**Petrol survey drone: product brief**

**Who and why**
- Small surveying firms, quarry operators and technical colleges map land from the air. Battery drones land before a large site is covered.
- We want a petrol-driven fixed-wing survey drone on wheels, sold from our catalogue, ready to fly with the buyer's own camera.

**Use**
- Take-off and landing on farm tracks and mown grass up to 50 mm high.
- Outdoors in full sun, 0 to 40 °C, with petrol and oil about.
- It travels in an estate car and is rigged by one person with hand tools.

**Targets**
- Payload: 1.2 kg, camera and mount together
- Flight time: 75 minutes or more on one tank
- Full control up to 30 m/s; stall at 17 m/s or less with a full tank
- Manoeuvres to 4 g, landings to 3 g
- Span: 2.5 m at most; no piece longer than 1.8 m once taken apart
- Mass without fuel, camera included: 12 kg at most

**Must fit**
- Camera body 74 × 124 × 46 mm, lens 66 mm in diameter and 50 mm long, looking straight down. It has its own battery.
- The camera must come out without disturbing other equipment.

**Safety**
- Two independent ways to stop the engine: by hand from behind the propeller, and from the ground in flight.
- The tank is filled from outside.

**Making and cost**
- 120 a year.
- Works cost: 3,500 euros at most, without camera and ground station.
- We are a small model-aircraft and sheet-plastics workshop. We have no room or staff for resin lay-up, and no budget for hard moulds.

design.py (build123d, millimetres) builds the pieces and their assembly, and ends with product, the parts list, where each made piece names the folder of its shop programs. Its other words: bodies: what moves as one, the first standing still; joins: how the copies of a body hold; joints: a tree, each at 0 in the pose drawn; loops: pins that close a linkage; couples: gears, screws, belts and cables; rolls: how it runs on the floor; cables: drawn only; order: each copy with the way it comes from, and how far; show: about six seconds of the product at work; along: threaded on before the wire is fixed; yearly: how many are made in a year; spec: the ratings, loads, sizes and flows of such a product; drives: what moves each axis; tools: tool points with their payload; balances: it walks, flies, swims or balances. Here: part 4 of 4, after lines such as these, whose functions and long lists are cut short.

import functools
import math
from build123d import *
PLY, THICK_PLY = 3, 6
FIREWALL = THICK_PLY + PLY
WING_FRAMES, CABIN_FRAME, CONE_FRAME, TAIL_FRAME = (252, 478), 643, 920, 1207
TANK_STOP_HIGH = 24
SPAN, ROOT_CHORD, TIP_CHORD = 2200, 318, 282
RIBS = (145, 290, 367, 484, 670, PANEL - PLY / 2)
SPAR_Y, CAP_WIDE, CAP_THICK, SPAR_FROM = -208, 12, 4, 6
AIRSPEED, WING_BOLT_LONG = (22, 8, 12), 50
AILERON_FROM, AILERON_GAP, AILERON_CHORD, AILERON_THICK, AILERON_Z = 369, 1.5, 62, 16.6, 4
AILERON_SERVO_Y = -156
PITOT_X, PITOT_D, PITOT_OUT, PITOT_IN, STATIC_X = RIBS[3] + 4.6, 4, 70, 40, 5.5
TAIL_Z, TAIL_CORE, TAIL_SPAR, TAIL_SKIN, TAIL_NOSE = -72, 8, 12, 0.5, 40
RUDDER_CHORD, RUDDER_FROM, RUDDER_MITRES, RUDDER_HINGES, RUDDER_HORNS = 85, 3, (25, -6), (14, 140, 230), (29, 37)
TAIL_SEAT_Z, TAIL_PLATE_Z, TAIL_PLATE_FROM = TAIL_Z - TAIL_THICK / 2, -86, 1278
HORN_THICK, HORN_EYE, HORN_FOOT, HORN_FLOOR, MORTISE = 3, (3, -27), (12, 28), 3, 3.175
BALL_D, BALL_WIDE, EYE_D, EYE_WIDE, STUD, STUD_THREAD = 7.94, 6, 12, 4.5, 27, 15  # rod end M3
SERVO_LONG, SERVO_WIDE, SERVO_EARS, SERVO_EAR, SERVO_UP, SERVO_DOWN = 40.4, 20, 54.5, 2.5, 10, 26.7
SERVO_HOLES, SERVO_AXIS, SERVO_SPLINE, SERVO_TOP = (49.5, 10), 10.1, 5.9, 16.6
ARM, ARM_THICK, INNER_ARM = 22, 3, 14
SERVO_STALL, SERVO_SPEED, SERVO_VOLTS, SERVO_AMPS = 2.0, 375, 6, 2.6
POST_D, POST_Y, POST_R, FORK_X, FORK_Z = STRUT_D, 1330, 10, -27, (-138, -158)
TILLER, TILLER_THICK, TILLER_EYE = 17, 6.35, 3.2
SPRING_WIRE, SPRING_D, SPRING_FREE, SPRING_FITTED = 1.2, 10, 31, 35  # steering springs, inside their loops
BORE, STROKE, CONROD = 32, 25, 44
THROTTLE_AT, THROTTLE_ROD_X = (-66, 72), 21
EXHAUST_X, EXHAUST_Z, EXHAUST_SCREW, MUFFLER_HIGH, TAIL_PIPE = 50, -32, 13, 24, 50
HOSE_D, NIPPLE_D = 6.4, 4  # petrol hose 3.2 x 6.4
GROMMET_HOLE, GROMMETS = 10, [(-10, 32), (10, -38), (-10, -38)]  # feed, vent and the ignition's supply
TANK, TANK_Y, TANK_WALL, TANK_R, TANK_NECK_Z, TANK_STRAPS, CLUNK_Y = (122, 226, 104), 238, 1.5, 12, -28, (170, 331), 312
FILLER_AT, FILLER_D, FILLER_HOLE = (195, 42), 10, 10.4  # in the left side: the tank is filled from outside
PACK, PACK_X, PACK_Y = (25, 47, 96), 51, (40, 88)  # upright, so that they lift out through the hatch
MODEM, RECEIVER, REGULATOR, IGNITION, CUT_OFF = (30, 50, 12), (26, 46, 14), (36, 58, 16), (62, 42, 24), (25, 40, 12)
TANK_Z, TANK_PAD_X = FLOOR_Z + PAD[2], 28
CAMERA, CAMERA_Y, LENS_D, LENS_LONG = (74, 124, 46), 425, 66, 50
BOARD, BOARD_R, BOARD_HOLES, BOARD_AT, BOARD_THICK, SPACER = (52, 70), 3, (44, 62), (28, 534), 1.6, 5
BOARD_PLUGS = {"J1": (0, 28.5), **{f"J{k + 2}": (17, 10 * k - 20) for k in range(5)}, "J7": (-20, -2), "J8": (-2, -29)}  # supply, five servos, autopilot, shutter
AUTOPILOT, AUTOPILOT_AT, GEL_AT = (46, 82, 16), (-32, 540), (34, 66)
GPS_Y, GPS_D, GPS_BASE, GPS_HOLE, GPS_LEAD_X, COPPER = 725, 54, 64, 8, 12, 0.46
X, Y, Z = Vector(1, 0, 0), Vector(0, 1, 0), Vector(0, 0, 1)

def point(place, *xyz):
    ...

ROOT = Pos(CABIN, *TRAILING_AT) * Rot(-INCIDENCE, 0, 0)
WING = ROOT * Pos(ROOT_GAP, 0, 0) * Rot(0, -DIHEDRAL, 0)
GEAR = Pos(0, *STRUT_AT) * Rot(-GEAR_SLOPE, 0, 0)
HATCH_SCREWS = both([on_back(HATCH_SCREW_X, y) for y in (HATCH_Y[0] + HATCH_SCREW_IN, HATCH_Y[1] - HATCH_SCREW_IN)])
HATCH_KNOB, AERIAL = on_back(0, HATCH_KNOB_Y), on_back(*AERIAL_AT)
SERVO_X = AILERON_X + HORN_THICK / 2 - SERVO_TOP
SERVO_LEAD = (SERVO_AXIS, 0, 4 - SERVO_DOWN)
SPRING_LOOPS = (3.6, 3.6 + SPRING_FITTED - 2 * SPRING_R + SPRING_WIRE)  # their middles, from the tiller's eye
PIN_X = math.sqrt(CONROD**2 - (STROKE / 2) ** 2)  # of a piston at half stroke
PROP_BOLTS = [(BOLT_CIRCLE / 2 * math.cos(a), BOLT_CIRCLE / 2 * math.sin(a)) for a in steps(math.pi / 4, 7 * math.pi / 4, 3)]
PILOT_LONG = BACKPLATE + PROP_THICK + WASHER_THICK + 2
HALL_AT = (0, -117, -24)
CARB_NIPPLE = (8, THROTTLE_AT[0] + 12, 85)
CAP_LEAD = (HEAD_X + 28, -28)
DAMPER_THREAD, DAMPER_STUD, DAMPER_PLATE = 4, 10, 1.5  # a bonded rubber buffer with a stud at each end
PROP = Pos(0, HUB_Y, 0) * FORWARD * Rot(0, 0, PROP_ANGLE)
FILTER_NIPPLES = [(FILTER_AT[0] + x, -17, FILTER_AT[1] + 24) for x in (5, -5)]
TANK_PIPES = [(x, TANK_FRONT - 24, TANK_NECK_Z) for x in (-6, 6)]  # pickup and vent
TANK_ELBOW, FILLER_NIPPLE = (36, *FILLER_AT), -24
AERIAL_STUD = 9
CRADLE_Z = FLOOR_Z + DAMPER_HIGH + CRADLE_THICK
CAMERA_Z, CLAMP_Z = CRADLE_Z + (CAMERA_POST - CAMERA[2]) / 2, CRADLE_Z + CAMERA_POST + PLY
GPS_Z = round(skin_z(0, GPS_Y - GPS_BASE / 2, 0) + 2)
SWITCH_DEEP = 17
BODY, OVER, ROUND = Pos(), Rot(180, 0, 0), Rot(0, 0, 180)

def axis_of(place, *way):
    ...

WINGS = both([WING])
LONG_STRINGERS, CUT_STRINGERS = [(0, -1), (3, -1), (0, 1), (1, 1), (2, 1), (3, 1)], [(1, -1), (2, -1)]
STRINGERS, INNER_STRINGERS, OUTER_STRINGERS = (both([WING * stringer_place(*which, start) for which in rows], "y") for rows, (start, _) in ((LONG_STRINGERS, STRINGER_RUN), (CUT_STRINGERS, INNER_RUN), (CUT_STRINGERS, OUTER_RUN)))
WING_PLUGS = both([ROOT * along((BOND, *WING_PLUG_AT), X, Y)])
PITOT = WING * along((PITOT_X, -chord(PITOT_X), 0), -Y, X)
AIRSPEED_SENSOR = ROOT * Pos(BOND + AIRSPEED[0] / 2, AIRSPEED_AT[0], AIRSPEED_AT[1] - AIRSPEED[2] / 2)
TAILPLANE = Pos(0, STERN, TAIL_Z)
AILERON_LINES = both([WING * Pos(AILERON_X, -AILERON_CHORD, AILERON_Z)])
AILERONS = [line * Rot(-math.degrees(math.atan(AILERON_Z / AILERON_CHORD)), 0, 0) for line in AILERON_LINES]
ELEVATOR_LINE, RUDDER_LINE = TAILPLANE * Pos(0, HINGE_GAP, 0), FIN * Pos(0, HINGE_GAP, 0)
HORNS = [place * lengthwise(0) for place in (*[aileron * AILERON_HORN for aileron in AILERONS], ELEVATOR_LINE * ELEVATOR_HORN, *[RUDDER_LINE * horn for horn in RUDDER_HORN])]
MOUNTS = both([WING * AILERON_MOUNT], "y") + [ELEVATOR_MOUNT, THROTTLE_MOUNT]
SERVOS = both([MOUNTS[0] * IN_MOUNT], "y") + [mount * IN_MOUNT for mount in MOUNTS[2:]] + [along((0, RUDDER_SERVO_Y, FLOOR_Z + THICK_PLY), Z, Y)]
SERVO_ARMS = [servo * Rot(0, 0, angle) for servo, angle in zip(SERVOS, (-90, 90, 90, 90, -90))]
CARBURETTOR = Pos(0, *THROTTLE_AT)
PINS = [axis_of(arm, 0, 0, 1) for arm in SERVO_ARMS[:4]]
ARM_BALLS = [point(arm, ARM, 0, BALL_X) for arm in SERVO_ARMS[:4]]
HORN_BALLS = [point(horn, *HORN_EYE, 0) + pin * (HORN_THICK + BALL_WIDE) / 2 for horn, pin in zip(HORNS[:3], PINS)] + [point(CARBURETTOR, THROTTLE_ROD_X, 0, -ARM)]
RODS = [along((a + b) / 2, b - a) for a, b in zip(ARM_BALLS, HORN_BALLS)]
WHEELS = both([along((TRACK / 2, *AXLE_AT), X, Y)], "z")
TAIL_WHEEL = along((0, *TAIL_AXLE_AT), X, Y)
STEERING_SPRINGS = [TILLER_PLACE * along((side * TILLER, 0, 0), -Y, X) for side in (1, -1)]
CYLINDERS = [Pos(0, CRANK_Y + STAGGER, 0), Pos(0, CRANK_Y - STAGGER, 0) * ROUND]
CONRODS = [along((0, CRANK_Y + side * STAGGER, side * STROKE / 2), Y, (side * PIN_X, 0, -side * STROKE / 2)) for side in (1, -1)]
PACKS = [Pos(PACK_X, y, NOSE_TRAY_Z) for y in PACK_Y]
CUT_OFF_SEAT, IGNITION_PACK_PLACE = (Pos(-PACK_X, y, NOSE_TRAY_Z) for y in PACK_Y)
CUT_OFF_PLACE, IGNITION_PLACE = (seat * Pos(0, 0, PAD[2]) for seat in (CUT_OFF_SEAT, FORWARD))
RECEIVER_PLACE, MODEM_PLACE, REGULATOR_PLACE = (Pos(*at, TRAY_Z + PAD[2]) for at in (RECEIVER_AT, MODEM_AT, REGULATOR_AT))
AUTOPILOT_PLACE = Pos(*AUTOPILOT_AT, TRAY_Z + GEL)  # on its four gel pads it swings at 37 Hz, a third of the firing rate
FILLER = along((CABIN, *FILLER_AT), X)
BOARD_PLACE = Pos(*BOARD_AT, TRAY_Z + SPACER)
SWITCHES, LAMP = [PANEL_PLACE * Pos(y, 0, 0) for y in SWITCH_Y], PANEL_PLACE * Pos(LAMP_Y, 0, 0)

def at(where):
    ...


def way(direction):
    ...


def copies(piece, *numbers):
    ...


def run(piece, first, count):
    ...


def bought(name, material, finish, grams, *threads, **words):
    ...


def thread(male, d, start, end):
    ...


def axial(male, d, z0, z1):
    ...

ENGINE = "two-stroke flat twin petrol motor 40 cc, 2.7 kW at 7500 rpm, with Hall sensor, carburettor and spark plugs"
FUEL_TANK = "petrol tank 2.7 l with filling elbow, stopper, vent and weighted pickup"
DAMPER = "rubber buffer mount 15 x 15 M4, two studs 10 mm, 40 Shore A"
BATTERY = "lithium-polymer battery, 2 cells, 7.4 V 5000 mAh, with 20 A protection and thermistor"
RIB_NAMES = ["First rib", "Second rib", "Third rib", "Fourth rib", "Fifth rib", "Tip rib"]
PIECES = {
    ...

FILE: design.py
    "Damper stud": bought(DAMPER, "zinc steel", "zinc steel", 2.9, axial(True, DAMPER_THREAD, 0, -DAMPER_STUD)),
    "Damper rubber": bought(DAMPER, "rubber CR", "black rubber", 2.6),
    "Crankcase": bought(ENGINE, "aluminium", "dark grey paint", 270),
    "Crankshaft": bought(ENGINE, "steel", "steel", 260, *[thread(False, 5, point(PROP, *xy, z), point(PROP, *xy, z - deep)) for xy, z, deep in (*[(xy, 0, 10) for xy in PROP_BOLTS], ((0, 0), PILOT_LONG, 14))]),
    "Main bearing": bought(ENGINE, "bearing steel", "steel", 22),
    "Cylinder": bought(ENGINE, "aluminium", "black paint", 170, *[thread(False, 4, (EXHAUST_X, y, EXHAUST_Z), (EXHAUST_X, y, EXHAUST_Z + 10)) for y in (-EXHAUST_SCREW, EXHAUST_SCREW)]),
    "Connecting rod": bought(ENGINE, "steel", "steel", 22),
    "Piston": bought(ENGINE, "aluminium", "aluminium", 28),
    "Spark plug": bought(ENGINE, "steel", "steel", 15),
    "Plug cap": bought("shielded spark plug cap for a 10 mm plug", "silicone", "dark grey plastic", 14),
    "Carburettor": bought(ENGINE, "aluminium", "aluminium", 85),
    "Throttle": bought(ENGINE, "brass", "brass", 8, thread(False, 3, (THROTTLE_ROD_X - BALL_WIDE / 2, 0, -ARM), (THROTTLE_ROD_X - BALL_WIDE / 2 - ARM_THICK, 0, -ARM))),
    "Muffler": bought("welded aluminium muffler for a 20 cc cylinder", "aluminium", "dark grey paint", 52),
    "Propeller": bought("two-blade wooden propeller 19 x 10, bore 10, drilled 4 x 29", "beech", "#e0a81c paint", 100),
    "Fuel filter": bought("petrol filter and air trap 30 ml, with bracket", "PA6", "grey plastic", 24),
    "Grommet": bought("rubber grommet for a 10 mm hole in a 9 mm wall, bore 6.4", "rubber NBR", "black rubber", 0.6),
    "Tank": bought(FUEL_TANK, "HDPE", "white plastic", 190),
    "Fuel pickup": bought(FUEL_TANK, "brass", "brass", 14),
    "Filler valve": bought("self-closing fuel filler valve for petrol, bush M10 x 0.75, nipple 4", "aluminium", "aluminium", 6, axial(True, FILLER_D, 0, -14)),
    **{f"{name} strap": bought(f"hook-and-loop strap 16 x {long}", "fabric", "black fabric", long / 50, flexible=True) for name, long in (("Tank", 550), ("Battery", 300), ("Ignition", 250), ("Cut-off", 150))},
    "Flight battery": bought(BATTERY, "ABS", "blue plastic", 215),
    "Ignition battery": bought(BATTERY, "ABS", "blue plastic", 215),
    "Ignition unit": bought("twin-spark electronic ignition 7.4 V 0.8 A, with speed output", "aluminium", "aluminium", 120),
    "Ignition cut-off": bought("opto-isolated ignition cut-off switch 7.4 V 3 A, opens without signal, with isolated outputs of engine speed and pack voltage", "ABS", "black plastic", 20),
    "Gel pad": bought("self-adhesive silicone gel damper 8 x 8 x 8, 0.5 N/mm", "silicone", "blue rubber", 0.5),
    "Autopilot": bought("autopilot 7.4 V 0.5 A, with gyros, accelerometers and barometer", "ABS", "black plastic", 38),
    "Receiver": bought("radio-control receiver 2.4 GHz, 5 V 0.1 A", "ABS", "black plastic", 17),
    "Modem": bought("telemetry modem 900 MHz, 5 V 0.8 A", "aluminium", "dark grey plastic", 22),
    "Aerial": bought("whip aerial 900 MHz, bush M6 x 0.75, with coaxial lead", "TPE", "black plastic", 10, axial(True, 6, 0, -AERIAL_STUD)),
    "Regulator": bought("dual-input switching regulator 7.4 V to 6 V, 10 A, 15 A peak, with change-over diodes, remote on-off, 7.4 V 3 A outlet and a voltage output for each pack", "aluminium", "red plastic", 60),
    "Satellite receiver": bought("satellite receiver with compass, 5 V 0.1 A", "ABS", "white plastic", 32),
    "Camera": bought("mirrorless survey camera with 35 mm lens and its own battery", "aluminium", "black plastic", 900),
    "Window glass": bought("safety glass disc 78 x 3", "glass", "clear", 36),
    "Switch": bought("miniature toggle switch, two poles, 3 A 28 V, bush M6 x 0.75", "PA6", "chrome", 9, axial(True, 6, 0, 7)),
    "Ignition lamp": bought("red LED lamp 7.4 V 20 mA in a panel holder M6 x 0.75", "brass", "red plastic", 3, axial(True, 6, 0, 5)),
}

# What moves: ailerons, elevator and throttle each through a four-bar link
LINKS = ["left aileron", "right aileron", "elevator", "throttle"]
HINGE_SETS = [(1, 4), (5, 4), (9, 4), (13, 3)]  # first copy and count: ailerons, elevator, rudder
SURFACES = ["Aileron-1", "Aileron-2", "Elevator-1", "Rudder-1"]
FILMS = ["Aileron film-1", "Aileron film-2", "Elevator film-1", "Rudder film-1"]
ROD_NAMES = ["Aileron rod-1", "Aileron rod-2", "Elevator rod-1", "Throttle rod-1"]
SIDES = [(1, "left", 1), (2, "right", -1)]

BODIES = {
    "airframe": ["Right shell-1"],
    "propeller": ["Crankshaft-1", "Backplate-1", "Propeller-1", "Propeller washer-1", "Spinner-1", *run("Propeller screw", 1, 5)],
    **{f"{side} {name}": copies(piece, n) for n, side, _ in SIDES for name, piece in (("connecting rod", "Connecting rod"), ("piston", "Piston"))},
    **{name: [SURFACES[k], FILMS[k], *run("Hinge tongue", *HINGE_SETS[k]), f"Horn-{k + 1}", f"Rod end ball-{k + 5}", f"Horn screw-{k + 1}", f"Lock nut M3-{k + 1}"] for k, name in enumerate(LINKS[:3])},
    "throttle": ["Throttle-1", "Rod end ball-8", "Arm screw-5"],
    **{f"{name} servo": [f"Servo arm-{n}", f"Rod end ball-{n}", f"Arm screw-{n}"] for n, name in enumerate(LINKS, 1)},
    **{f"{name} rod": [rod, *copies("Rod end", n, n + 4), *copies("Jam nut", n, n + 4)] for n, (name, rod) in enumerate(zip(LINKS, ROD_NAMES), 1)},
    "rudder": ["Rudder-1", FILMS[3], *run("Hinge tongue", *HINGE_SETS[3]), "Horn-4", "Horn-5"],
    "rudder servo": ["Rudder servo arm-1"],
    "tail wheel steering": ["Tail leg-1", "Tiller-1", *run("Wheel collar", 5, 2), *run("Set screw", 5, 3), "Post washer-1", "Lock nut M5-5", *run("Steering spring", 1, 2)],
    **{f"{side} wheel": [f"Wheel hub-{n}", f"Tyre-{n}"] for n, side, _ in SIDES},
    "tail wheel": ["Tail hub-1", "Tail tyre-1"],
}


def joint(name, where, axis, limit=None, on="airframe", kind="hinge"):
    return {"name": name, "type": kind, "on": on, "moves": name, "at": at(where), "axis": way(axis), **({"range": [-limit, limit]} if limit else {})}


AILERON_THROW, ELEVATOR_THROW, RUDDER_THROW, THROTTLE_THROW = 20, 20, 25, 37.5
HORN_RATIO = -HORN_EYE[1] / ARM
JOINTS = [
    joint("propeller", PROP.position, -Y),
    joint("throttle", CARBURETTOR.position, X, THROTTLE_THROW),
    *[joint(name, line.position, axis_of(line, 1, 0, 0), AILERON_THROW) for name, line in zip(LINKS, AILERON_LINES)],
    joint("elevator", ELEVATOR_LINE.position, X, ELEVATOR_THROW),
    joint("rudder", point(RUDDER_LINE, RUDDER_HINGES[1], 0, 0), Z, RUDDER_THROW),
    *[joint(f"{name} servo", point(arm, 0, 0, SERVO_UP), axis_of(arm, 0, 0, 1)) for name, arm in zip([*LINKS, "rudder"], SERVO_ARMS)],
    *[joint(f"{name} rod", ball, pin, on=f"{name} servo") for name, ball, pin in zip(LINKS, ARM_BALLS, PINS)],
    *[joint(f"{side} connecting rod", rod.position, Y, on="propeller") for (_, side, _), rod in zip(SIDES, CONRODS)],
    *[joint(f"{side} piston", point(cylinder, PIN_X, 0, 0), X * sign, kind="slide") for (_, side, sign), cylinder in zip(SIDES, CYLINDERS)],
    joint("tail wheel steering", (0, POST_Y, TAIL_PLATE_Z - THICK_PLY), Z),
    *[joint(f"{side} wheel", wheel.position, X) for (_, side, _), wheel in zip(SIDES, WHEELS)],
    joint("tail wheel", TAIL_WHEEL.position, X, on="tail wheel steering"),
]
LOOPS = [
    *[{"between": [f"{name} rod", name], "at": at(ball), "axis": way(pin)} for name, ball, pin in zip(LINKS, HORN_BALLS, PINS)],
    *[{"between": [f"{side} connecting rod", f"{side} piston"], "at": at(point(rod, CONROD, 0, 0)), "axis": way(Y)} for (_, side, _), rod in zip(SIDES, CONRODS)],
]
COUPLES = [
    {"follows": "rudder servo", "drive": "rudder", "ratio": round(HORN_RATIO, 2), "cable": True},
    {"follows": "tail wheel steering", "drive": "rudder servo", "ratio": round(INNER_ARM / TILLER, 2), "cable": True},
]


def servo_drive(name, n, ratio, output):
    """A third of the stall torque is rated."""
    return {"joint": name, "by": [f"Servo-{n}", output], "rated": round(SERVO_STALL * ratio / 3, 1), "peak": round(SERVO_STALL * ratio - 0.05, 1), "speed": round(SERVO_SPEED / ratio), "brake": False}


DRIVES = [
    {"joint": "propeller", "by": ["Crankcase-1", "Crankshaft-1"], "rated": 3.4, "peak": 3.8, "speed": 7500 * 6, "brake": False},
    *[servo_drive(name, n, 1 if name == "throttle" else HORN_RATIO, f"Servo arm-{n}") for n, name in enumerate(LINKS, 1)],
    servo_drive("rudder", 5, HORN_RATIO, "Rudder servo arm-1"),
]


def joined(how, piece, *others):
    """Names without a number mean the first copy."""
    name = lambda text: text if text.rsplit("-")[-1].isdigit() else f"{text}-1"
    return [[name(piece), name(other), how] for other in others]


def stringers(n, side):
    """The copies under one skin of a wing, each with its place and the ribs that it crosses."""
    kinds = (("Stringer", LONG_STRINGERS, STRINGERS, RIB_NAMES), ("Inner stringer", CUT_STRINGERS, INNER_STRINGERS, RIB_NAMES[:4]), ("Outer stringer", CUT_STRINGERS, OUTER_STRINGERS, RIB_NAMES[4:]))
    return [(f"{name}-{k + 1}", places[k], ribs) for name, rows, places, ribs in kinds for k, row in enumerate(rows, (n - 1) * len(rows)) if row[1] == side]


def wing_joins(n, side):
    own = lambda *names: [f"{name}-{n}" for name in names]
    caps, skins = copies("Spar cap", 2 * n - 1, 2 * n), [f"{side.title()} {face} skin" for face in ("lower", "upper")]
    return [
        *[join for skin, cap in zip(skins, caps) for join in joined("glue", skin, cap, *own("Root rib", *RIB_NAMES, "Rear spar"), f"{side.title()} tip")],
        *joined("glue", skins[0], skins[1], *own("Servo frame")),
        *[join for skin, face in zip(skins, (-1, 1)) for name, _, ribs in stringers(n, face) for join in joined("glue", name, skin, *own(*ribs))],
        *joined("glue", f"Inner nose strip-{n}", *skins, *own(*RIB_NAMES[:4])),
        *joined("glue", f"Outer nose strip-{n}", *skins, *own(*RIB_NAMES[4:])),
        *joined("glue", f"Spar web-{n}", *caps, *own(*RIB_NAMES)),
        *joined("glue", f"Rear spar-{n}", *own(*RIB_NAMES), *run("Hinge fork", *HINGE_SETS[n - 1])),
        *joined("glue", f"Joiner sleeve-{n}", *own("Root rib", *RIB_NAMES[:2])),
        *joined("glue", f"Root rib-{n}", *own("Wing pin", "Wing plug")),
        *joined("press", f"Root rib-{n}", f"Tee nut M5-{n}"),
        *joined("press", f"Servo frame-{n}", *run("Tee nut M3", 4 * n - 3, 4)),
        *joined("glue", f"Tip rib-{n}", f"{side.title()} tip"),
        *joined("glue", f"Wing seat-{n}", f"Wing socket-{n}", f"Bolt guide-{n}", "Front frame", "Rear frame", f"{side.title()} shell"),
        *joined("glue", f"Side plate-{n}", "Floor", "Nose tray", "Throttle shelf", "Gear plate", "Front frame", "Rear frame", "Cabin frame", "Doubler", "Front beam", "Rear beam", "Tank stop", f"Bolt guide-{n}", f"Ledge-{n}", f"{side.title()} shell"),
        *joined("glue", f"{side.title()} shell", "Firewall", "Doubler", "Front frame", "Rear frame", "Cabin frame", "Cone frame", "Tail frame", "Stern post", "Tail seat", "Tail plate", "Front beam", "Rear beam", "Window ring", "Antenna base", "Front keel", "Rear keel", "Backbone"),
        *joined("glue", f"Tailplane skin-{n}", f"Carbon strip-{n}", "Hard point", *copies("Tailplane nose strip", 1, 2), *copies("Tailplane core", 1, 2), *copies("Tail tip", 1, 2)),
        *joined("glue", f"{side.title()} fin skin", "Fin spar", "Fin core", "Fin post", "Fin nose strip", "Tail tip-3"),
        *joined("glue", "Hatch", f"Hatch rail-{n}"),
        *joined("solder", f"{side.title()} brace", "Front strut", "Rear strut", "Cross bar"),
        *joined("tie", f"Strut binding-{n}", "Front strut", "Rear strut"),
        *joined("tie", f"Strut binding-{2 * n + 1}", "Front strut", f"{side.title()} brace"),
        *joined("tie", f"Strut binding-{2 * n + 2}", "Rear strut", f"{side.title()} brace"),
        *joined("tie", f"Bar binding-{n}", "Cross bar", f"{side.title()} brace"),
        *joined("press", f"Ledge-{n}", *run("Ledge insert", 2 * n - 1, 2)),
        *joined("press", f"Plug cap-{n}", f"Spark plug-{n}"),
        *joined("tie", f"Tank strap-{n}", "Tank", "Floor"),
        *joined("tie", f"Battery strap-{n}", f"Flight battery-{n}", "Nose tray"),
    ]


PAD_UNITS = ["Ignition unit", "Ignition unit", "Ignition cut-off", "Receiver", "Modem", "Regulator"]
PAD_SEATS = ["Firewall", "Firewall", "Nose tray", *["Avionics tray"] * 3]
# "press" stands also for tee nuts, which hold by their prongs, and for inserts, which are melted in
# "tie" stands also for hook-and-loop straps, and "glue" for the self-adhesive pads and the airspeed sensor's dabs of silicone, which peel off
# Every screw in a metal thread without a lock nut or a locking patch takes a medium threadlocker, which is not listed; the screws of hatch and camera clamp have a patch
# Joiner, wing pins and wing plugs are fitted dry while the frames' and root ribs' glue cures, and so line up their holes.
JOINS = [
    *[join for n, side, _ in SIDES for join in wing_joins(n, side)],
    *joined("glue", "Left shell", "Right shell"),
    *joined("glue", "Doubler", "Firewall", "Throttle shelf"),
    *joined("glue", "Floor", "Tank stop", "Front frame", "Rear frame"),
    *joined("glue", "Front keel", "Doubler", "Front frame"),
    *joined("glue", "Rear keel", "Rear frame", "Cabin frame", "Cone frame", "Tail frame"),
    *joined("glue", "Backbone", "Rear beam", "Cabin frame", "Cone frame", "Tail frame"),
    *joined("glue", "Tail seat", "Tail frame", "Stern post", "Tail bush"),
    *joined("press", "Tail seat", *run("Tee nut M4", 9, 4)),
    *joined("glue", "Floor", *run("Foam pad", 7, 4)),
    *joined("press", "Floor", *run("Tee nut M3", 21, 4)),
    *joined("tie", "Battery strap-3", "Ignition battery", "Nose tray"),
    *joined("tie", "Ignition strap", "Ignition unit", "Doubler"),
    *joined("tie", "Cut-off strap", "Ignition cut-off", "Nose tray"),
    *[join for pad in run("Gel pad", 1, 4) for join in joined("glue", pad, "Autopilot", "Avionics tray")],
    *joined("glue", "Tail plate", "Stern post", "Tail bush"),
    *joined("glue", "Fourth rib", "Pitot tube"),
    *joined("glue", "Root rib", "Airspeed sensor"),
    *joined("glue", "Hard point", "Tailplane spar", "Fin spar", "Fin post"),
    *joined("glue", "Tailplane skin", "Tailplane skin-2", "Left fin skin", "Right fin skin"),
    *joined("glue", "Left fin skin", "Right fin skin"),
    *joined("glue", "Fin core", "Fin post", "Fin spar"),
    *joined("glue", "Tailplane spar", *run("Hinge fork", *HINGE_SETS[2]), *copies("Tailplane core", 1, 2), *copies("Carbon strip", 1, 2)),
    *joined("glue", "Fin spar", *run("Hinge fork", *HINGE_SETS[3])),
    *[join for k, name in enumerate(SURFACES) for join in joined("glue", name, FILMS[k], *run("Hinge tongue", *HINGE_SETS[k]), f"Horn-{k + 1}")],
    *joined("glue", "Rudder", "Horn-5"),
    *joined("solder", "Front strut", "Rear strut"),
    *joined("linked", "Tiller", *run("Steering spring", 1, 2)),
    *joined("press", "Gear plate", *run("Tee nut M4", 1, 8)),
    *[join for k, plate in enumerate(("Floor", "Throttle shelf", "Wing seat-2")) for join in joined("press", plate, *run("Tee nut M3", 9 + 4 * k, 4))],
    *joined("press", "Front beam", *copies("Hatch insert", 1, 3)),
    *joined("press", "Rear beam", *copies("Hatch insert", 2, 4)),
    *joined("glue", "Window gasket", "Window ring", "Window glass"),
    *joined("glue", "Ground plate", "Antenna base", "Satellite receiver"),
    *[join for n, pair in enumerate(zip(PAD_UNITS, PAD_SEATS), 1) for join in joined("glue", f"Foam pad-{n}", *pair)],
    *joined("glue", "Camera cushion", "Camera cradle"),
    *joined("glue", "Camera cushion-2", "Camera clamp"),
]


def step(names, *moves):
    """Copies, or a group, and the straight moves that would take them out again."""
    names = [name if name[0] == "@" or name.rsplit("-")[-1].isdigit() else f"{name}-1" for name in ([names] if isinstance(names, str) else names)]
    if len(moves) == 1:
        return {"put": names, "from": way(moves[0].normalized()), "travel": round(moves[0].length)}
    return {"put": names, **({"path": [way(move) for move in moves]} if moves else {})}


def group(name, *parts):
    return {"group": name, "steps": list(parts)}


def out(place, travel):
    """Along a screw's own axis."""
    return axis_of(place, 0, 0, travel)


def surface_group(k, place):
    hinges = [step([f"Hinge fork-{n}", f"Hinge tongue-{n}"], axis_of(place, 0, -20, 0)) for n in range(HINGE_SETS[k][0], sum(HINGE_SETS[k]))]
    horns = [step(f"Horn-{n + 1}", axis_of(HORNS[n], 0, -20, 0)) for n in ((3, 4) if k == 3 else (k,))]
    return group(SURFACES[k].lower(), step(SURFACES[k]), step(FILMS[k], axis_of(place, 0, 90, 0)), *hinges, *horns)


def rod_end(n, *moves):
    return step([f"Rod end-{n}", f"Rod end ball-{n}"], *moves)


def servo_group(n):
    """A servo on its mount, with the near end of its link."""
    pin = PINS[n - 1]
    return group(
        f"servo {n}",
        step(f"Servo mount-{n}"),
        step([f"Servo-{n}", f"Servo arm-{n}"], out(MOUNTS[n - 1], 40)),
        step(run("Servo screw", 4 * n - 3, 4), pin * 15),
        rod_end(n, pin * 15),
        step(f"Arm screw-{n}", pin * 15),
        step(f"Jam nut-{n}", out(RODS[n - 1], 15)),
    )


def link_steps(n, travel):
    """The rod is screwed onto the near end and the far end into it; then that is bolted to its horn."""
    pin, ahead = PINS[n - 1], out(RODS[n - 1], 1)
    bolt = [step(f"Horn screw-{n}", pin * 20), step(f"Lock nut M3-{n}", pin * -12)] if n < 4 else [step("Arm screw-5", pin * 15)]
    far_end = group(f"far end {n}", rod_end(n + 4), step(f"Jam nut-{n + 4}", ahead * -15))
    return [step(ROD_NAMES[n - 1], ahead * travel), far_end, step(f"@far end {n}", ahead * 25), *bolt]


def wing_group(n, side, sign):
    up, aft, outboard = axis_of(WINGS[n - 1], 0, 0, 60), axis_of(WINGS[n - 1], 0, 30, 0), axis_of(WINGS[n - 1], 30 * sign, 0, 0)
    inboard, below = X * -sign, out(MOUNTS[n - 1], -1)
    return group(
        f"{side} wing",
        step(f"Spar cap-{2 * n - 1}"),
        step([f"{rib}-{n}" for rib in RIB_NAMES], up),
        step(copies("Spar web", n) + copies("Rear spar", n), up),
        step(f"Spar cap-{2 * n}", up),
        *[step(name, out(place, 15)) for name, place, _ in stringers(n, -1)],
        step(copies("Inner nose strip", n) + copies("Outer nose strip", n), -aft),
        step(f"{side.title()} lower skin", -up),
        group(f"{side} servo frame", step(f"Servo frame-{n}"), step(run("Tee nut M3", 4 * n - 3, 4), below * -8)),
        step(f"@{side} servo frame", up),
        *[step(name, out(place, 15)) for name, place, _ in stringers(n, 1)],
        group(f"{side} root", step(f"Root rib-{n}"), step(f"Tee nut M5-{n}", inboard * -12), step(f"Wing pin-{n}", inboard * 25), step(f"Wing plug-{n}", inboard * 25)),
        step(f"@{side} root", inboard * 40),
        step(f"Joiner sleeve-{n}", inboard * 310),
        *([step("Pitot tube", up), step("Airspeed sensor", inboard * 30)] if n == 1 else []),
        step(f"{side.title()} upper skin", up),
        step(f"{side.title()} tip", outboard),
        surface_group(n - 1, AILERONS[n - 1]),
        step(f"@aileron-{n}", aft),
        servo_group(n),
        step(f"@servo {n}", below * 50),
        step(run("Mount screw", 4 * n - 3, 4), below * 15),
        *link_steps(n, 30),
    )


GEAR_DOWN = out(GEAR, -1)
SKELETON = group(
    "skeleton",
    step("Side plate-2"),
    group("gear plate", step("Gear plate"), step(run("Tee nut M4", 1, 8), GEAR_DOWN * -12)),
    group(
        "floor",
        step("Floor"),
        step(run("Tee nut M3", 9, 4) + run("Tee nut M3", 21, 4), Z * -8),
        step("Tank stop", Z * 10),
        *[step(copies("Damper stud", n, n + 4) + copies("Damper rubber", n), Z * 15) for n in range(1, 5)],
        step(run("Washer", 1, 4), Z * -12),
        step(run("Lock nut M4", 1, 4), Z * -12),
    ),
    step("@gear plate", X * 40),
    step("@floor", X * 20),
    step("Nose tray", X * 20),
    group("shelf", step("Throttle shelf"), step(run("Tee nut M3", 13, 4), Z * -8)),
    step("@shelf", X * 20),
    step("Side plate-1", X * 40),
    step(["Front frame", "Rear frame"], Z * -220),
    step("Cabin frame", Y * 20),
    group("firewall", step("Firewall"), step("Doubler", Y * 10)),
    step("@firewall", Y * -20),
    group("left seat", step("Wing seat-1"), step("Wing socket-1", X * 20)),
    group("right seat", step("Wing seat-2"), step("Wing socket-2", X * -20), step(run("Tee nut M3", 17, 4), X * 8)),
    *[step(f"@{side} seat", X * 20 * sign) for _, side, sign in SIDES],
    *[step(f"Bolt guide-{n}", X * -40 * sign) for n, _, sign in SIDES],
    *[part for n, side, _ in SIDES for part in (group(f"{side} ledge", step(f"Ledge-{n}"), step(run("Ledge insert", 2 * n - 1, 2), Z * 8)), step(f"@{side} ledge", Z * 100))],
    *[part for k, name in enumerate(("Front beam", "Rear beam")) for part in (group(name.lower(), step(name), *[step(f"Hatch insert-{n + 1}", out(HATCH_SCREWS[n], 10)) for n in (k, k + 2)]), step(f"@{name.lower()}", Z * 40))],
    step(["Front keel", "Rear keel"], Z * -70),
    step("Cone frame", Z * 20),
    group("tail frames", step("Tail seat"), step(run("Tee nut M4", 9, 4), Z * -10), step("Tail frame", Y * -12), group("stern", step("Tail plate"), step("Tail bush", Z * -20), step("Stern post", Y * 12)), step("@stern", Z * -30)),
    step("@tail frames", Z * 30),
    step("Backbone", Z * 30),
)
TAIL = group(
    "tail",
    step("Tailplane skin-2"),
    *[step(name, Z * 20) for name in ("Carbon strip-2", "Tailplane spar", "Carbon strip-1", "Hard point")],
    step(copies("Tailplane core", 1, 2) + copies("Tailplane nose strip", 1, 2), Z * 20),
    step("Tailplane skin-1", Z * 20),
    *[step(f"Tail tip-{n}", X * 20 * sign) for n, _, sign in SIDES],
    group("fin", step("Left fin skin"), step("Fin spar", X * -20), step("Fin core", X * -20), step(["Fin post", "Fin nose strip"], X * -20), step("Right fin skin", X * -20), step("Tail tip-3", Z * 20)),
    step("@fin", Z * 35),
    surface_group(2, ELEVATOR_LINE),
    step("@elevator-1", Y * 30),
    surface_group(3, RUDDER_LINE),
    step("@rudder-1", Y * 30),
)
ENGINE_PARTS = [*[f"{name}-1" for name in ("Crankcase", "Crankshaft", "Carburettor", "Throttle")], *run("Main bearing", 1, 3), *[f"{name}-{n}" for name in ("Cylinder", "Piston", "Connecting rod", "Spark plug") for n in (1, 2)]]
THROUGH_HATCH = Z * 220
ORDER = [
    step("Right shell"),
    SKELETON,
    step("@skeleton", X * 220),
    group("left shell", step("Left shell"), step("Aerial", out(AERIAL, 15)), step("Panel nut-4", out(AERIAL, -12))),
    step("@left shell", X * 120),
    step("Filler valve", X * 30),
    step("Filler nut", X * -20, X * -40, THROUGH_HATCH),
    step("Antenna base", Z * 30),
    step("Ground plate", Z * 10),
    step("Satellite receiver", Z * 10),
    # Landing gear
    step(run("Saddle", 1, 4), GEAR_DOWN * 40),
    group("struts", step("Front strut"), step("Rear strut", Y * 30), step("Left brace", X * -20), step("Right brace", X * 20), step("Cross bar", Z * -20), {"put": run("Strut binding", 1, 6) + run("Bar binding", 1, 2), "in_place": "wound"}),
    step("@struts", GEAR_DOWN * 40),
    step(run("Saddle cap", 1, 4), GEAR_DOWN * 12),
    step(run("Saddle screw", 1, 8), GEAR_DOWN * 40),
    *[part for n, _, sign in SIDES for part in (step(f"Wheel collar-{n + 1 if n == 1 else 3}", X * 60 * sign), step([f"Wheel hub-{n}", f"Tyre-{n}"], X * 60 * sign), step(f"Wheel collar-{1 if n == 1 else 4}", X * 15 * sign))],
    step(run("Set screw", 1, 4), Y * 10),
    group("tail gear", step("Tail leg"), step("Tiller", Z * 45), step("Wheel collar-6", X * 40), step(["Tail hub", "Tail tyre"], X * 40), step("Wheel collar-5", X * 15), step(run("Set screw", 5, 3), Y * 10)),
    step("@tail gear", Z * -45),
    step("Post washer", Z * 30),
    step("Lock nut M5-5", Z * 30),
    {"put": copies("Steering spring", 1, 2), "in_place": "opened"},
    TAIL,
    step("@tail", Z * 30),
    step(run("Washer", 9, 4), Z * 20),
    step(run("Tail screw", 1, 4), Z * 30),
    # Engine
    step(run("Grommet", 1, len(GROMMETS)), Y * -15),
    step(run("Isolator rubber", 1, 4), Y * -15),
    step(run("Isolator rubber", 5, 4), Y * 15),
    step(copies("Foam pad", 1, 2), Y * -10),
    step("Ignition unit", Y * -20),
    {"put": copies("Ignition strap"), "in_place": "tied"},
    step("Fuel filter", Y * -20),
    step(copies("Tapping screw", 1, 2), Y * -15),
    step(run("Standoff", 1, 4), Y * -25),
    step(ENGINE_PARTS, Y * -30),
    step(run("Engine screw", 1, 4), Y * -70),
    *[step(run(name, 2 * n - 1, 2), Y * 35, X * 16 * sign, THROUGH_HATCH) for name in ("Engine washer", "Lock nut M5") for n, _, sign in SIDES],
    step(copies("Muffler", 1, 2), Z * -20),
    step(run("Muffler screw", 1, 4), Z * -35),
    *[step(f"Plug cap-{n}", X * 30 * sign) for n, _, sign in SIDES],
    # Nose bay and tank
    servo_group(4),
    step("@servo 4", Z * 3, Y * 30, THROUGH_HATCH),
    step(run("Mount screw", 13, 4), Z * 80),
    *link_steps(4, 200),
    step("Foam pad-3", Z * 5, Y * 44, THROUGH_HATCH),
    step("Ignition cut-off", Z * 5, Y * 44, THROUGH_HATCH),
    step(run("Foam pad", 7, 4), THROUGH_HATCH),
    {"put": copies("Tank strap", 1, 2), "in_place": "threaded"},  # by hand through the floor's windows, and left open for the tank
    step(["Tank", "Fuel pickup"], Z * TANK_STOP_HIGH, Y * 26, THROUGH_HATCH),
    # Cabin
    group("rudder servo", step("Servo plate"), step(["Servo-5", "Rudder servo arm"], Z * 40), step(run("Servo screw", 17, 4), Z * 30)),
    step("@rudder servo", Z * 60, Y * -45, THROUGH_HATCH),
    step(run("Plate screw", 1, 4), THROUGH_HATCH),
    servo_group(3),
    step("@servo 3", THROUGH_HATCH),
    step(run("Mount screw", 9, 4), THROUGH_HATCH),
    *link_steps(3, 820),
    step("Window ring", THROUGH_HATCH),
    step("Window gasket", THROUGH_HATCH),
    step("Window glass", THROUGH_HATCH),
    group("cradle", step("Camera cradle"), step(run("Camera post", 1, 4), Z * 10), step(run("Clamp screw", 1, 4), Z * -12)),
    step("@cradle", THROUGH_HATCH),
    step(run("Washer", 5, 4), THROUGH_HATCH),
    step(run("Lock nut M4", 5, 4), THROUGH_HATCH),
    group("panel", step("Switch panel"), step(["Switch-1", "Switch-2", "Ignition lamp"], X * 25), step(run("Panel nut", 1, 3), X * -22)),
    step("@panel", X * -25),
    step(run("Mount screw", 17, 4), X * -15),
    group(
        "avionics",
        step("Avionics tray"),
        step(run("Foam pad", 4, 3) + run("Gel pad", 1, 4) + run("Board spacer", 1, 4), Z * 10),
        step(["Autopilot", "Receiver", "Modem", "Regulator", "Servo board"], Z * 20),
        step(run("Board screw", 1, 4), Z * 20),
        step(run("Lock nut M3", 4, 4), Z * -12),
    ),
    step("@avionics", Z * 20, Y * -40, THROUGH_HATCH),
    step(run("Mount screw", 21, 4), THROUGH_HATCH),
    # At the airfield
    step("Wing joiner", X * 520),
    *[part for n, side, sign in SIDES for part in (wing_group(n, side, sign), step(f"@{side} wing", X * 310 * sign), step(f"Wing bolt-{n}", X * -55 * sign, THROUGH_HATCH))],
    step("Flight battery-1", Y * (PACK_Y[1] - PACK_Y[0]), THROUGH_HATCH),
    step(["Flight battery-2", "Ignition battery"], THROUGH_HATCH),
    {"put": run("Battery strap", 1, 3) + copies("Cut-off strap"), "in_place": "tied"},
    step("Camera cushion-1", THROUGH_HATCH),
    step("Camera", THROUGH_HATCH),
    step("Camera cushion-2", THROUGH_HATCH),
    step("Camera clamp", THROUGH_HATCH),
    step(run("Clamp screw", 5, 4), THROUGH_HATCH),
    step("Backplate", Y * -40),
    step("Propeller", Y * -40),
    step("Propeller washer", Y * -15),
    step(run("Propeller screw", 1, 4), Y * -40),
    step("Spinner", Y * -45),
    step("Propeller screw-5", Y * -45),
    group("hatch", step("Hatch"), step(copies("Hatch rail", 1, 2), Z * -20), step("Knob screw", out(HATCH_KNOB, -15)), step("Hatch knob", out(HATCH_KNOB, 15))),
    step("@hatch", Z * 40),
    *[step(f"Hatch screw-{n}", out(place, 12)) for n, place in enumerate(HATCH_SCREWS, 1)],
]


def lead(d, finish, *points, bodies=("airframe", "airframe")):
    """A cable through these points; its two ends may lie on moving bodies. At each point it heads along the arc through that point and its neighbours."""
    points = [Vector(p) for p in points]
    runs = [b - a for a, b in zip(points, points[1:])]
    headings = [runs[0], *[a * (b.length / a.length) + b * (a.length / b.length) for a, b in zip(runs, runs[1:])], runs[-1]]
    on = [bodies[0], *["airframe"] * (len(points) - 2), bodies[1]]
    return {"d": d, "finish": finish, "through": [[body, at(p), way(heading.normalized())] for body, p, heading in zip(on, points, headings)]}


def outlet(place, where, heading, long=2):
    """The first two points of a lead, which leaves a piece straight."""
    return [point(place, *(Vector(where) + heading * off)) for off in (0, long)]


def unit_top(place, size, x, y):
    return outlet(place, (x, y, size[2]), Z)


def unit_side(place, size, side, y, z):
    return outlet(place, (side * size[0] / 2, y, z), X * side)


def autopilot_port(column, row):
    """Ends a lead, as do board_plug and switch_lug."""
    return outlet(AUTOPILOT_PLACE, (12 * column, 14 * row, AUTOPILOT[2] - 0.8), Z, 4)[::-1]


def board_plug(name):
    return outlet(BOARD_PLACE, (*BOARD_PLUGS[name], BOARD_THICK), Z, 14)[::-1]


def switch_lug(k, aft, low):
    return outlet(SWITCHES[k], (4.5 * aft, 5 * low, -SWITCH_DEEP), -Z, 1)[::-1]


def through_frame(k, x, z):
    """Aft through a cable way of the front or rear frame."""
    return [(x, WING_FRAMES[k] + off, z) for off in (-20, 8)]


def mirrored(points):
    return [Vector(-p.X, p.Y, p.Z) for p in map(Vector, points)]


def servo_lead(n):
    return outlet(SERVOS[n - 1], SERVO_LEAD, X, 3)


def in_wing(*points):
    return [point(WING, *p) for p in points]


def wing_plug(y):
    return outlet(WING_PLUGS[0], (y, 0, 12), Z, 12)[::-1]


def wing_socket(y):
    return outlet(WING_PLUGS[0], (y, 0, -13.4), -Z, 1)


def airspeed_port(z):
    return outlet(AIRSPEED_SENSOR, (AIRSPEED[0] / 2, 0, z), X, 6)[::-1]


def grommet(n):
    """Forward through the firewall."""
    return [(GROMMETS[n][0], y, GROMMETS[n][1]) for y in (FIREWALL + 2, FIREWALL + 1, -1, -2)]


def spark_lead(n, side):
    cap = outlet(CYLINDERS[n], (CAP_LEAD[0], 0, CAP_LEAD[1]), -Z)[::-1]
    return [*unit_side(IGNITION_PLACE, IGNITION, side, -14, 12), (side * 58, -16, -22), (side * 88, -26, -48), (side * 111, cap[0].Y + 15, -54), *cap]


HEAVY, TWO_CORE, SIGNAL_CORES = 6, 4, 3  # 2 x 1.5 mm2 for the servos' 13 A; 2 x 0.5 mm2 for the ignition; servo and sensor leads
POWER, SIGNAL, SHIELDED, FUEL = "red rubber", "black rubber", "grey rubber", "#8a8040 plastic"
AILERON_LEAD = [*servo_lead(1), *in_wing((SERVO_X - 32, AILERON_SERVO_Y + 33, 7), (SERVO_X - 55, -126, 8), (RIBS[3], -130, 6), (RIBS[1], -128, 6), (RIBS[0], -126, 6)), *wing_plug(4)]

# Flight rail: both flight packs 7.4 V -> the regulator's two inputs; either pack alone carries all. The flight switch only signals the regulator to turn off, so that a broken lead leaves it on.
# Servo rail: regulator 6 V 10 A (15 A peak) -> servo board J1 -> J2 to J6 -> five servos, 2.6 A each at stall.
# Avionics rail: regulator's 7.4 V outlet -> autopilot (1.5 A in all), which gives 5 V to receiver, modem, satellite receiver and airspeed sensor.
# Ignition rail: its own pack 7.4 V, 5 hours -> ignition switch (the stop by hand) -> cut-off, with its lamp -> ignition unit, 0.8 A -> plugs.
# The autopilot holds the cut-off shut, and opens it at the word of the hand radio, the modem or its own fence; if the autopilot dies, the engine stops.
# Signals: the autopilot's pulses reach the servos and the shutter through J7; the Hall sensor times the ignition.
# The autopilot watches each flight pack through the regulator, the 6 V rail through J7, and ignition pack and engine speed through the cut-off's isolator.
# Each pack has its own over-current cut-out, and each servo its fuse on the board. The packs are unplugged and charged outside.
# Each lead has two cores or more but is drawn as one, without its keyed plugs and the ties that hold it to the frames; the fuel lines' clips are left out too
CABLES = [
    # Steel cables to the rudder and the tail wheel's springs. Each is crimped round its eyes and tensioned by a threaded coupler at the servo; these are not drawn
    *[lead(0.8, "steel", point(SERVO_ARMS[4], side * ARM, 0, SERVO_TOP), point(horn, *HORN_EYE, 0) + Z * (HORN_THICK / 2 + 0.6), bodies=("rudder servo", "rudder")) for side, horn in zip((1, -1), HORNS[3:])],
    *[lead(0.8, "steel", point(SERVO_ARMS[4], sign * INNER_ARM, 0, SERVO_TOP), point(spring, 0, 0, SPRING_LOOPS[1] + SPRING_D / 2), bodies=("rudder servo", "tail wheel steering")) for sign, spring in zip((1, -1), STEERING_SPRINGS)],
    # Flight, servo and avionics rails
    lead(HEAVY, POWER, *unit_side(PACKS[0], PACK, 1, 17, 88), (83, 66, 31), (90, 100, 24), *through_frame(0, 89, 11), *through_frame(1, 89, 11), (89, 560, 8), (84, 592, 5), (66, 602, 3), *unit_side(REGULATOR_PLACE, REGULATOR, 1, -6, 10)[::-1]),

    lead(HEAVY, POWER, *unit_side(PACKS[1], PACK, 1, 17, 90), (77, 111, 34), (83, 130, 30), *through_frame(0, 82, 11), *through_frame(1, 82, 11), (82, 556, 7), (78, 582, 4), (62, 592, 2), *unit_side(REGULATOR_PLACE, REGULATOR, 1, -16, 10)[::-1]),
    lead(HEAVY, POWER, *unit_top(REGULATOR_PLACE, REGULATOR, 0, -4), (33, 598, 25), (31, 583, 31), (29, 568, 25), *board_plug("J1")),
    lead(4, POWER, *unit_top(REGULATOR_PLACE, REGULATOR, -12, -20), (14, 584, 28), (-4, 575, 33), (-16, 570, 28), *autopilot_port(1, 2)),
    lead(2, SIGNAL, *switch_lug(1, 1, 1)[::-1], (-81, 355, -19), (-79, 370, -20), *through_frame(1, -80, -20), (-79, 540, 4), (-76, 576, 8), (-62, 586, 6), (-20, 585, 2), *unit_side(REGULATOR_PLACE, REGULATOR, -1, -23, 10)[::-1]),
    # Ignition
    lead(TWO_CORE, POWER, *unit_side(IGNITION_PACK_PLACE, PACK, -1, -16, 22), (-76, 77, -34), (-81, 100, -37), *through_frame(0, -81, -38), (-74, 272, -32), (-76, 285, -22), *switch_lug(0, -1, 1)),
    lead(TWO_CORE, POWER, *unit_top(CUT_OFF_PLACE, CUT_OFF, -6, 14), (-63, 56, -27), (-79, 66, -22), (-88, 100, -21), *through_frame(0, -84, -15), (-73, 278, -10), (-76, 294, -9), *switch_lug(0, 1, -1)),
    lead(1.6, SIGNAL, *unit_top(CUT_OFF_PLACE, CUT_OFF, 6, 14), (-52, 54, -18), (-68, 57, -10), (-84, 90, -4), *through_frame(0, -80, 9), (-80, 300, 4), (-82, 316, -10), *outlet(LAMP, (0, 0, -12), -Z)[::-1]),
    lead(4, POWER, *unit_side(CUT_OFF_PLACE, CUT_OFF, 1, 15, 6), (-22, 50, -45), (-11, 34, -41), *grommet(2), (-10, -12, -34), *outlet(IGNITION_PLACE, (-10, -IGNITION[1] / 2, 14), -Y)[::-1]),
    lead(SIGNAL_CORES, SIGNAL, *unit_top(CUT_OFF_PLACE, CUT_OFF, 0, -14), (-55, 30, -14), (-68, 42, -1), (-82, 70, 6), *through_frame(0, -87, 18), *through_frame(1, -87, 18), (-83, 512, 22), (-66, 525, 27), (-50, 526, 27), *autopilot_port(-1, -1)),
    *[lead(5, SHIELDED, *spark_lead(n, side)) for n, side in enumerate((1, -1))],
    lead(2, SIGNAL, *outlet(IGNITION_PLACE, (0, -IGNITION[1] / 2, 18), -Y), (0, -28, -33), (0, -70, -36), (0, -108, -35), *outlet(BODY, HALL_AT, -Z)[::-1]),
    # Servos
    *[lead(SIGNAL_CORES, SIGNAL, *points) for points in (AILERON_LEAD, mirrored(AILERON_LEAD))],
    lead(SIGNAL_CORES, SIGNAL, *wing_socket(4), (82, 427, 40), *through_frame(1, 81, 27), (77, 505, 26), (62, 513, 25), (49, 514, 21), *board_plug("J2")),
    lead(SIGNAL_CORES, SIGNAL, *mirrored([*wing_socket(4), (82, 427, 40), *through_frame(1, 81, 30), (77, 503, 29), (60, 511, 31)]), (0, 519, 37), (36, 523, 29), *board_plug("J3")),
    lead(SIGNAL_CORES, SIGNAL, *servo_lead(4), (-10, 118, 36), (20, 121, 46), (50, 120, 43), (68, 121, 41), (78, 140, 33), *through_frame(0, 82, 21), *through_frame(1, 82, 21), (79, 520, 21), (66, 533, 24), (50, 534, 22), *board_plug("J4")),
    lead(SIGNAL_CORES, SIGNAL, *servo_lead(3), (8, 500, -56), (40, 512, -48), (66, 526, -40), (74, 538, -14), (73, 544, 14), (61, 544, 25), (49, 544, 21), *board_plug("J5")),
    lead(SIGNAL_CORES, SIGNAL, *servo_lead(5), (8, 639, -88), (25, 636, -87), (40, 590, -85), (42, 556, -72), (54, 546, -50), (68, 550, -38), (74, 554, -14), (73, 554, 14), (61, 554, 25), (49, 554, 21), *board_plug("J6")),
    # Autopilot, radios, sensors and shutter
    lead(SIGNAL_CORES, SIGNAL, *autopilot_port(1, 0)[::-1], (-15, 539, 26), (-6, 536, 28), (4, 533, 23), *board_plug("J7")),
    lead(SIGNAL_CORES, SIGNAL, *unit_top(RECEIVER_PLACE, RECEIVER, 0, -14), (-42, 595, 23), (-43, 582, 29), (-44, 572, 26), *autopilot_port(-1, 2)),
    lead(2, SIGNAL, *unit_top(MODEM_PLACE, MODEM, 0, -18), (-7, 586, 19), (-10, 566, 24), (-17, 557, 24), *autopilot_port(1, 1)),
    lead(SIGNAL_CORES, SHIELDED, *outlet(MODEM_PLACE, (0, MODEM[1] / 2, MODEM[2] / 2), Y), (0, 700, -5), (10, 840, -22), (11, 880, -24), *outlet(AERIAL, (0, 0, -AERIAL_STUD), -Z)[::-1]),
    lead(SIGNAL_CORES, SIGNAL, *outlet(BODY, (-GPS_LEAD_X, GPS_Y, GPS_Z + COPPER), -Z, 16), (-14, 712, 17), (-24, 645, 22), (-32, 590, 36), (-40, 560, 32), *autopilot_port(-1, 1)),
    lead(4, "clear", *outlet(PITOT, (0, 0, -PITOT_IN), -Z), *in_wing((498, SPAR_Y - 28, 3), (512, SPAR_Y, 4.5), (505, -187, 5), (RIBS[3], -178, 6), (RIBS[1], -166, 7), (RIBS[0], -160, 8)), *airspeed_port(9)),
    lead(4, "clear", *outlet(PITOT, (STATIC_X, 0, -PITOT_IN), -Z), *in_wing((505, SPAR_Y - 29, 3), (520, SPAR_Y, 4.5), (511, -181, 5), (RIBS[3], -170, 5), (RIBS[1], -158, 4), (RIBS[0], -153, 3)), *airspeed_port(3)),
    lead(2, SIGNAL, *outlet(AIRSPEED_SENSOR, (6, AIRSPEED[1] / 2, 6), Y, 1), point(ROOT, 24, -137, 5), point(ROOT, 44, -143, 6), point(ROOT, 56, -141, 8), point(ROOT, 58, -131, 11), point(ROOT, 44, -126, 10), *wing_plug(-4)),
    lead(SIGNAL_CORES, SIGNAL, *wing_socket(-4), (77, 422, 41), (75, 440, 37), *through_frame(1, 80, 33), (74, 499, 30), (58, 503, 33), (10, 508, 33), (-14, 511, 28), *autopilot_port(1, -2)),
    lead(2, SIGNAL, *board_plug("J8")[::-1], (25, 500, 19), (23, 490, 21), (20, 481, 12), *outlet(BODY, (20, 479, CAMERA_Z + CAMERA[2]), Z, 6)[::-1]),
    # Fuel: the vent's pipe, which rises inside the tank to the air above the fuel; pickup, filter, carburettor; vent and overflow; filling
    lead(NIPPLE_D, "brass", *outlet(Pos(TANK_PIPES[1]), (0, 40, 0), Y), (6, 158, -16), (6, 159, 10), (6, 150, TANK_Z + TANK[2] - 5)),
    lead(HOSE_D, FUEL, *outlet(BODY, (0, CLUNK_Y, TANK_Z + TANK_WALL + 6), -Y, 20), (-4, 220, -50), *outlet(Pos(TANK_PIPES[0]), (0, 40, 0), Y, 10)[::-1]),
    lead(HOSE_D, FUEL, *outlet(BODY, TANK_PIPES[0], -Y), (-8, 62, -18), (-10, 38, 6), (-10, 26, 26), *grommet(0), (-11, -17, 38), (-13, -23, 54), (-14, -21, 70), (-20, -19, 83), (-34, -18, 89), (-48, -17, 83), *outlet(BODY, FILTER_NIPPLES[0], Z)[::-1]),
    lead(HOSE_D, FUEL, *outlet(BODY, FILTER_NIPPLES[1], Z), (-58, -22, 86), (-36, -36, 101), (-12, -48, 107), (3, -53, 100), *outlet(BODY, CARB_NIPPLE, Z)[::-1]),
    lead(HOSE_D, FUEL, *outlet(BODY, TANK_PIPES[1], -Y), (8, 56, -33), *grommet(1), (10, -17, -44), (9, -24, -60), (7, -24, -84)),
    lead(HOSE_D, FUEL, point(FILLER, 0, 0, FILLER_NIPPLE), TANK_ELBOW),
]

product = {
    "name": "Gasoline fixed-wing survey drone",
    "yearly": 120,
    "pieces": PIECES,
    "bodies": BODIES,
    "joins": JOINS,
    "joints": JOINTS,
    "loops": LOOPS,
    "couples": COUPLES,
    "drives": DRIVES,
    "tools": [{"on": "Camera cradle-1", "at": at((0, CAMERA_Y, CRADLE_Z)), "payload_kg": 1.2}],  # the rating; the camera as drawn is part of it
    "balances": True,  # it flies
    "rolls": {"along": [0, -1, 0], "wheels": [["left wheel", "Tyre-1"], ["right wheel", "Tyre-2"], ["tail wheel", "Tail tyre-1"]]},
    "cables": CABLES,
    "order": ORDER,
    "show": [
        {"move": {"left aileron": 20, "right aileron": -20, "elevator": 20, "rudder": 25, "throttle": -37.5, "propeller": 360}, "seconds": 1.2},
        {"move": {"left aileron": -20, "right aileron": 20, "elevator": -20, "rudder": -25, "propeller": 1080}, "seconds": 1.4, "steady": True},
        {"move": {"left aileron": 0, "right aileron": 0, "elevator": 0, "rudder": 0, "throttle": 37.5, "propeller": 2160}, "seconds": 1.2, "steady": True},
        {"move": {"roll": 900, "elevator": 12, "propeller": 5040}, "seconds": 2.2, "steady": True},
    ],
    "spec": {
        "size": [SPAN, None, None],
        "grams": 9000,
        "volts": 7.4,
        "loads": [
            {"on": "Spar web-1", "newtons": 165, "way": way(Z), "at": at(point(WING, 450, SPAR_Y, AILERON_Z))},  # a wing's lift at 4 g, less its own weight
            {"on": "Tailplane spar-1", "newtons": 25, "way": way(-Z), "at": at(point(TAILPLANE, 165, -TAIL_SPAR / 2, 0))},  # full elevator at 30 m/s
            {"on": "Wheel hub-1", "newtons": 145, "way": [0, 0, 1], "at": at(WHEELS[0].position)},  # a landing at 3 g
            {"on": "Camera cradle-1", "newtons": 47, "way": way(-Z), "at": at((0, CAMERA_Y, CRADLE_Z))},  # the payload at 4 g
        ],
    },
}
